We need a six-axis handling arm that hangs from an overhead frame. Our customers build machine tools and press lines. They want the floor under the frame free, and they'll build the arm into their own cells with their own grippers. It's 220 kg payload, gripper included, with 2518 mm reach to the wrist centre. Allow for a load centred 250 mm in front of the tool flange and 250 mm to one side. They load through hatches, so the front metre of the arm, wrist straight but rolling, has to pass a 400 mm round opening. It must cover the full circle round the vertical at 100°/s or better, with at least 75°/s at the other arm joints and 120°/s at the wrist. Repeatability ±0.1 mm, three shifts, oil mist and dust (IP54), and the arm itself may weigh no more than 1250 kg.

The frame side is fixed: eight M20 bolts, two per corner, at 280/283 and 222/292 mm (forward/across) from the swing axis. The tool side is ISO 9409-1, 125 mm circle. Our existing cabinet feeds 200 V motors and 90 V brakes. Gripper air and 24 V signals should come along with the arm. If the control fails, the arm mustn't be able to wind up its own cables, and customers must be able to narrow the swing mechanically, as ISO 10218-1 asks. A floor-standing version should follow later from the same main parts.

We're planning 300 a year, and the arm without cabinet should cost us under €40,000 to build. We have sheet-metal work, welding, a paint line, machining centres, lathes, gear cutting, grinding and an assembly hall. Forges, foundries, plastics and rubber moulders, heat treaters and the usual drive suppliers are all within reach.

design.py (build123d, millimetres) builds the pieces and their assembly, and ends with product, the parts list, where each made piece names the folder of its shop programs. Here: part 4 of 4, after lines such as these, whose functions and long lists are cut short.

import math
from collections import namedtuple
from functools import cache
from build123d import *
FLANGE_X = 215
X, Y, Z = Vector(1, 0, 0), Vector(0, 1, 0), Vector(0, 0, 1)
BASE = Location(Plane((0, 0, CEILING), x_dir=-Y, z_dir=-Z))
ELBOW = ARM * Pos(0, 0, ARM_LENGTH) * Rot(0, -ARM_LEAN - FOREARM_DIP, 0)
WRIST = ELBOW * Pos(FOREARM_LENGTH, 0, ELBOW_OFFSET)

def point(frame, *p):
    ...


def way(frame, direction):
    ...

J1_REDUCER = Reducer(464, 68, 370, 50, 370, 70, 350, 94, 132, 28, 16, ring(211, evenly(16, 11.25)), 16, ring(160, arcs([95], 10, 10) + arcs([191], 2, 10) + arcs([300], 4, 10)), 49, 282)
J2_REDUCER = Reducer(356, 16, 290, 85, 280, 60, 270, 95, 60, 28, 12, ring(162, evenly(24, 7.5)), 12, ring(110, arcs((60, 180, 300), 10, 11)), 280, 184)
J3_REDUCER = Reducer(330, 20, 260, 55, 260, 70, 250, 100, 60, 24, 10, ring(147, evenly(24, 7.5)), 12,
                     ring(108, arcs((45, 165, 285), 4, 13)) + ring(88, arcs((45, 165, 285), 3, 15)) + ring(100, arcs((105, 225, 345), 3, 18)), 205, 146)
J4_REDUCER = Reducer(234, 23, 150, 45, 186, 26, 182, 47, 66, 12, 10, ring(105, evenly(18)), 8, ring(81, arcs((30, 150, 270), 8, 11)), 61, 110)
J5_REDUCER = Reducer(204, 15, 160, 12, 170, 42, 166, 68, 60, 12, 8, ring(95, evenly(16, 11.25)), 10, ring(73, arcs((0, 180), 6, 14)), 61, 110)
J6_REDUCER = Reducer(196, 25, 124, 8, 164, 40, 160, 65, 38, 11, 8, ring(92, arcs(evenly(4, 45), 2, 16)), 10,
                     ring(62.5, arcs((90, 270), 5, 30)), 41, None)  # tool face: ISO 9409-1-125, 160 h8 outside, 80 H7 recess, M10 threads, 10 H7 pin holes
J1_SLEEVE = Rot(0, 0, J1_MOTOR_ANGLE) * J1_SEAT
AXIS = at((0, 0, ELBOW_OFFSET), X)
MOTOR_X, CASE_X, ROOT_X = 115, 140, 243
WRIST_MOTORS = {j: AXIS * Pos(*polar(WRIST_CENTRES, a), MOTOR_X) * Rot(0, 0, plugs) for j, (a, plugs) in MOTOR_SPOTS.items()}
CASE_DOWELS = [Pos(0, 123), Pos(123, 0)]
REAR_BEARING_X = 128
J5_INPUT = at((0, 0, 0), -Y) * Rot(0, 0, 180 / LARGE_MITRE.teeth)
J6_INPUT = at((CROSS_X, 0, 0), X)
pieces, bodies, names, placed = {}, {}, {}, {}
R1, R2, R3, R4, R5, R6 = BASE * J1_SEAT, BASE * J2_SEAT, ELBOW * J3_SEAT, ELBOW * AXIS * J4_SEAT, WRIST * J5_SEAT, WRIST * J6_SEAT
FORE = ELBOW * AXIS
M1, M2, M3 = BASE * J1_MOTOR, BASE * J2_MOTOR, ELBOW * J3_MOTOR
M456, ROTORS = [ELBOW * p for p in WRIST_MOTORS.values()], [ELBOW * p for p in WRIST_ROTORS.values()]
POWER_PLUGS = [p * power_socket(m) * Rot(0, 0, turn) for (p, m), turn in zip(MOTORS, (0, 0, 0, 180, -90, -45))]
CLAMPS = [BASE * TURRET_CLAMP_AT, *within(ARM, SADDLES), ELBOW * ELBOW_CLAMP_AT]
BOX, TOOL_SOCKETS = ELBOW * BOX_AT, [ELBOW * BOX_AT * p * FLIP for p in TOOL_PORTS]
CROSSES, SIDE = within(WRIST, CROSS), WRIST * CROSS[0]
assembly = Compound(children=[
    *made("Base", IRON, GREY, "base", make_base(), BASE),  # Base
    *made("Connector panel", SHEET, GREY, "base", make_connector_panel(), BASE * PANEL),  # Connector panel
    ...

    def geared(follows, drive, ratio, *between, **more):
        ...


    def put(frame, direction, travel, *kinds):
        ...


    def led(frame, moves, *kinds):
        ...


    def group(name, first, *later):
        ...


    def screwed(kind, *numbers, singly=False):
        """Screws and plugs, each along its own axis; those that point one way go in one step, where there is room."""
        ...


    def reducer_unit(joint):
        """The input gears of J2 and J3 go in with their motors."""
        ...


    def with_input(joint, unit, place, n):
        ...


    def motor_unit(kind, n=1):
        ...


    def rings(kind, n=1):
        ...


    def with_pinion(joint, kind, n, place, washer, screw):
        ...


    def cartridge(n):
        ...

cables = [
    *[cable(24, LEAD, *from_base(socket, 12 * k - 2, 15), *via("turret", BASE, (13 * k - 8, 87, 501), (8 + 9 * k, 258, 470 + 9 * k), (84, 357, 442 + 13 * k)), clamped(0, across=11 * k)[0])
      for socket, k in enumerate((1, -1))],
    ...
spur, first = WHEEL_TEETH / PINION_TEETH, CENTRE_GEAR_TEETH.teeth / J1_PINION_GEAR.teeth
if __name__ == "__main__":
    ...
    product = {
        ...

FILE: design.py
        "couples": [
            geared("J1 input", "J1", -J1_REDUCER.ratio, "J1 reducer input-1", "J1 reducer output-1", unit=True),
            geared("J1 rotor", "J1 input", -first, "J1 pinion-1", "Centre gear-1"),
            geared("J2 rotor", "J2", J2_REDUCER.ratio, "J2 reducer input-1", "J2 reducer output-1", unit=True),
            geared("J3 rotor", "J3", -J3_REDUCER.ratio, "J3 reducer input-1", "J3 reducer output-1", unit=True),
            geared("outer shaft", "J4", J4_REDUCER.ratio, "J4 reducer input-1", "J4 reducer output-1", unit=True),
            geared("J5 input", "J5", -J5_REDUCER.ratio, "J5 reducer input-1", "J5 reducer case-1", unit=True),
            geared("middle shaft", "J5 input", -1, "Large mitre gear-1", "Large mitre gear-2"),
            geared("J6 input", "J6", J6_REDUCER.ratio, "J6 reducer input-1", "J6 reducer output-1", unit=True),
            geared("front shaft", "J6 input", -1, "Small mitre gear-3", "Small mitre gear-4"),
            geared("idler", "front shaft", -1, "Idler gear-1", "Wrist spur gear-2"),
            geared("cross shaft", "idler", -1, "Wrist spur gear-1", "Idler gear-1"),
            geared("inner shaft", "cross shaft", 1, "Small mitre gear-1", "Small mitre gear-2"),
            *[geared(f"{joint} rotor", shaft, -spur, f"{joint} pinion-1", f"{joint} wheel-1") for joint, shaft in (("J4", "outer shaft"), ("J5", "middle shaft"), ("J6", "inner shaft"))],
        ],
        "drives": [  # rated: motor torque x ratio x 0.85, and no more than the reducer or the wrist is rated for; peak: the controller's limit, twice that
            {"joint": "J1", "by": ["Main motor stator-1", "Main motor rotor-1"], "rated": 4550, "peak": 9100, "speed": 120, "brake": True},
            {"joint": "J2", "by": ["Shoulder motor stator-1", "Shoulder motor rotor-1"], "rated": 9000, "peak": 18000, "speed": 85, "brake": True},
            {"joint": "J3", "by": ["Main motor stator-2", "Main motor rotor-2"], "rated": 4900, "peak": 9800, "speed": 110, "brake": True},
            {"joint": "J4", "by": ["Wrist motor stator-1", "Wrist motor rotor-1"], "rated": 1360, "peak": 2720, "speed": 140, "brake": True},
            {"joint": "J5", "by": ["Wrist motor stator-2", "Wrist motor rotor-2"], "rated": 1360, "peak": 2720, "speed": 140, "brake": True, "with": "J4"},
            {"joint": "J6", "by": ["Wrist motor stator-3", "Wrist motor rotor-3"], "rated": 735, "peak": 1470, "speed": 220, "brake": True, "with": "J5"},  # and with J4
        ],
        "tools": [{"on": "J6 reducer output-1", "at": point(WRIST, FLANGE_X, 0, 0), "payload_kg": 220}],
        "cables": cables,
        "order": [  # the harness is laid in before the clamps' liners and caps, and the rooms are greased before their plugs go in
            {"put": ["Base-1"]},
            group("J1 reducer", reducer_unit("J1"), put(BASE * J1_SLEEVE, X, 10, "Large key-1"), put(R1, Z, 40, "Centre gear")),
            put(R1, Z, 70, "Pipe seal"), put(R1, Z, 20, "J1 O-ring"), put(R1, Z, 60, "@J1 reducer"), *screwed("J1 case screw"), put(R1, Z, 60, "J1 output O-ring"),
            put(R1, Z, 100, "J1 stopper"), *screwed("Stopper screw, thread lock", singly=True),
            group("J1 dog", ["J1 dog"], *[put(placed[pad], Z, 8, pad) for pad in names["Dog pad"]]),
            group("turret", ["Turret"], put(R1, -Z, 90, "Cable pipe"), put(R1, -Z, 50, "@J1 dog"), put(R1, -Z, 15, "Dog keeper"), *screwed("Keeper screw, thread lock")),
            put(R1, Z, 235, "@turret"), *screwed("J1 output screw", singly=True),
            put(M1, -Z, 10, "Large motor O-ring-1"), with_pinion("J1", "Main motor", 1, M1, 1, "J1 pinion screw, thread lock"), put(M1, -Z, 100, "@J1 motor"), *screwed("Large motor screw", 1, 2, 3, 4),
            put(R2, Z, 10, "J2 O-ring"), put(R2, Z, 205, *reducer_unit("J2")), *screwed("J2 case screw"),
            put(M2, -Z, 10, "Large motor O-ring-2"), with_input("J2", motor_unit("Shoulder motor"), M2, 1), put(M2, -Z, 315, "@J2 motor"), *screwed("Large motor screw", 5, 6, 7, 8),
            put(R2, Z, 10, "J2 output O-ring"), put(R2, Z, 85, "Upper arm"), *screwed("J2 output screw"),
            group("elbow", ["Elbow housing"], put(R3, Z, 10, "J3 O-ring"), put(R3, Z, 145, *reducer_unit("J3")), *screwed("J3 case screw"), put(R3, Z, 10, "J3 output O-ring"), put(FORE, -Z, 100, *rings("J4 wheel")), put(FORE, -Z, 15, "Plate dowel", "Diamond pin")),
            put(R3, -Z, 90, "@elbow"), *screwed("J3 output screw"),
            put(M3, -Z, 10, "Large motor O-ring-3"), with_input("J3", motor_unit("Main motor", 2), M3, 2), put(M3, -Z, 250, "@J3 motor"), *screwed("Large motor screw", 9, 10, 11, 12),
            group("outer shaft", ["Outer shaft"], put(FORE, X, 10, "Large key-2"), put(FORE, -Z, 40, "J4 wheel")), put(FORE, -Z, 870, "@outer shaft"),
            *[group(wheel, [wheel], put(FORE, Z, 15, *rings(wheel))) for wheel in ("J5 wheel", "J6 wheel")],
            group("middle shaft", ["Middle shaft"], put(FORE, X, 10, "Large key-4"), put(FORE, -Z, 40, "@J5 wheel")), put(FORE, -Z, 1100, "@middle shaft"),
            group("inner shaft", ["Inner shaft"], put(FORE, X, 10, "Small key-1"), put(FORE, -Z, 50, "@J6 wheel"), put(FORE, -Z, 15, *rings("Rear"))), put(FORE, -Z, 1130, "@inner shaft"),
            put(FORE, X, 10, "Large key-5", "Small key-2"),
            put(FORE, -Z, 25, "Motor plate"), *screwed("Motor plate screw"), put(FORE, -Z, 10, "Wrist motor O-ring"),
            *[step for n in (1, 2, 3) for step in (with_pinion(f"J{n + 3}", "Wrist motor", n, M456[n - 1], n + 1, f"Wrist pinion screw, thread lock-{n}"), put(FORE, -Z, 110, f"@J{n + 3} motor"))], *screwed("Wrist motor screw"),
            put(FORE, Z, 1030, "Forearm"), *screwed("Forearm screw", singly=True), put(FORE, Z, 350, "Forearm seal"), led(FORE, [6 * X, 40 * Z], "Large key-3"),
            put(R4, Z, 10, "J4 O-ring"), put(R4, Z, 315, *reducer_unit("J4")), *screwed("J4 case screw"), put(R4, Z, 225, "J4 output O-ring"),
            cartridge(1),
            group("driving mitres", ["Large mitre gear-1"], put(FORE, -Z, 30, *rings("Large mitre")), put(FORE, Z, 25, *rings("Small mitre")), put(FORE, Z, 30, "Small mitre gear-1")),
            group("wrist body", ["Wrist body"], put(SIDE, Z, 50, "@cross shaft 1"), put(SIDE, -Z, 105, "Small mitre gear-2"), put(FORE, -Z, 230, "@driving mitres"), put(FORE, -Z, 180, "Spacer sleeve")),
            put(FORE, Z, 225, "@wrist body"), *screwed("J4 output screw", singly=True),
            cartridge(2),
            group("J5 reducer", reducer_unit("J5"), led(WRIST * J5_INPUT, [4 * X, -40 * Z], "Large key-6"), put(R5, Z, 30, "Large mitre gear-2"), put(R5, Z, 30, "J5 output O-ring")),
            group("J6 reducer", reducer_unit("J6"), led(WRIST * J6_INPUT, [4 * X, -30 * Z], "Small key-7"), put(R6, -Z, 30, "Small mitre gear-4")),
            group("tilting housing", ["Tilting housing"], led(WRIST, [-3.5 * Y, 90 * X], "Small mitre gear-3"), put(SIDE, Z, 50, "@cross shaft 2"),
                  put(R6, Z, 10, "J6 O-ring"), put(R6, Z, 35, "@J6 reducer"), *screwed("J6 case screw"),
                  put(R5, -Z, 35, "J5 O-ring"), put(R5, -Z, 110, "@J5 reducer"), *screwed("J5 case screw"), put(R5, -Z, 10, "Round cover"), *screwed("Round cover screw")),
            led(WRIST, [-26 * Y, 260 * X], "@tilting housing"), *screwed("J5 output screw"),
            group("gear case", ["Wrist gear case"], put(SIDE, Z, 35, *rings("Support")), put(SIDE, Z, 35, "Idler pin")), put(SIDE, Z, 40, "@gear case"), *screwed("Gear case screw, thread sealant"),
            put(SIDE, Z, 25, "Wrist spur gear"), group("idler", ["Idler gear"], put(SIDE, Z, 15, *rings("Idler"))), put(SIDE, Z, 20, "@idler"),
            put(SIDE, Z, 10, "Flat cover"), *screwed("Flat cover screw"), *screwed("Wrist grease plug, thread sealant"), *screwed("Grease plug, thread sealant"),
            *screwed("Flush grease plug, thread sealant", singly=True), *screwed("Small flush grease plug, thread sealant", singly=True),
            put(R2, Z, 10, "Pin cover"), *screwed("Pin cover screw"),
            put(R2, Z, 70, "Turret clamp"), put(R2, Z, 10, "Clamp saddle"), put(CLAMPS[3], X, 100, "Elbow clamp"), *screwed("Clamp screw, thread lock"), *screwed("Saddle screw, thread lock"),
            *[put(clamp, Z, 55, copy) for kind in ("Clamp liner", "Clamp cap") for clamp, copy in zip(CLAMPS, names[kind])], *screwed("Cap screw, thread lock"),
            put(R2, Z, 10, "Cable plate"), *screwed("Cable plate screw, thread lock"),
            group("connector box", ["Connector box"], put(BOX, -Z, 15, "Tool socket"), *screwed("Tool socket screw"), put(BOX, Z, 10, "Tool socket nut"), put(BOX, -Z, 15, "Air union-1", "Air union-2"), put(BOX, Z, 15, "Union nut-1", "Union nut-2"), put(BOX, Z, 10, "Harness grommet"), put(BOX, -Y, 12, "Edge strip")),
            put(BOX, -Z, 35, "@connector box"), *screwed("Box screw, thread lock"),
            *screwed("Large power plug"), {"put": ["Wrist power plug-1"], "path": [way(POWER_PLUGS[3], 12 * Z), way(ELBOW, -160 * X)]}, *screwed("Wrist power plug", 2, 3, singly=True), *screwed("Brake plug", singly=True), *screwed("Encoder plug", singly=True),
            put(BASE, -X, 200, "Earth lug"), put(BASE, -X, 200, "Earth screw, thread lock"),
            group("connector panel", ["Connector panel"], put(BASE, -X, 75, "Cabinet socket", "Battery case"), *screwed("Socket screw"), put(BASE, X, 75, "Socket nut"),
                  put(BASE, -X, 15, "Air union-3", "Air union-4"), put(BASE, X, 15, "Union nut-3", "Union nut-4")),
            put(BASE, -X, 10, "Panel gasket"), put(BASE, -X, 75, "@connector panel"), *screwed("Panel face screw, thread lock"), *screwed("Panel screw, thread lock"),
            put(BASE, -Y, 10, "Side gasket"), put(BASE, -Y, 10, "Side cover"), *screwed("Side cover screw, thread lock"),
            put(BASE, -Z, 10, "Frame gasket"), put(BASE, -Z, 10, "Frame plate"), *screwed("Frame plate screw, thread lock"),
            *[put(placed[pad], Z, 8, pad) for pad in names["Stop pad"]],
        ],
        "show": [
            {"move": {"J1": -50, "J2": 25, "J3": -30, "J5": -40}, "seconds": 1.5},
            {"move": {"J2": -10, "J3": 25, "J5": -85, "J6": 90}, "seconds": 1.2},
            {"move": {"J1": 140, "J4": 180, "J5": 60, "J6": -180}, "seconds": 2},
            {"move": {"J2": 20, "J3": -35, "J5": 35}, "seconds": 1},
            {"move": {"J1": 0, "J2": 0, "J3": 0, "J4": 0, "J5": 0, "J6": 0}, "seconds": 1.6},
        ],
        "tolerances": {
            "Elbow housing": {"general": "ISO 2768-mK", "datums": [point(AXIS, 125, 100, CASE_X), point(AXIS, 0, 0, 218)],
                              "features": [{"at": point(AXIS * dowel, 0, 0, CASE_X + 5), "size": "H7", "position": 0.08} for dowel in CASE_DOWELS]},
            "Motor plate": {"general": "ISO 2768-mK", "datums": [[-120, 0, CASE_X], [0, 0, REAR_BEARING_X + 5]],
                            "features": [{"at": point(dowel, 0, 0, CASE_X - 5), "size": "H7", "position": 0.08} for dowel in CASE_DOWELS]},
        },
        "spec": {"grams": 1125000, "volts": 200, "watts": 3000, "ip": 54, "mates": [["J6 reducer output-1", "PCD 125"]]},
    }
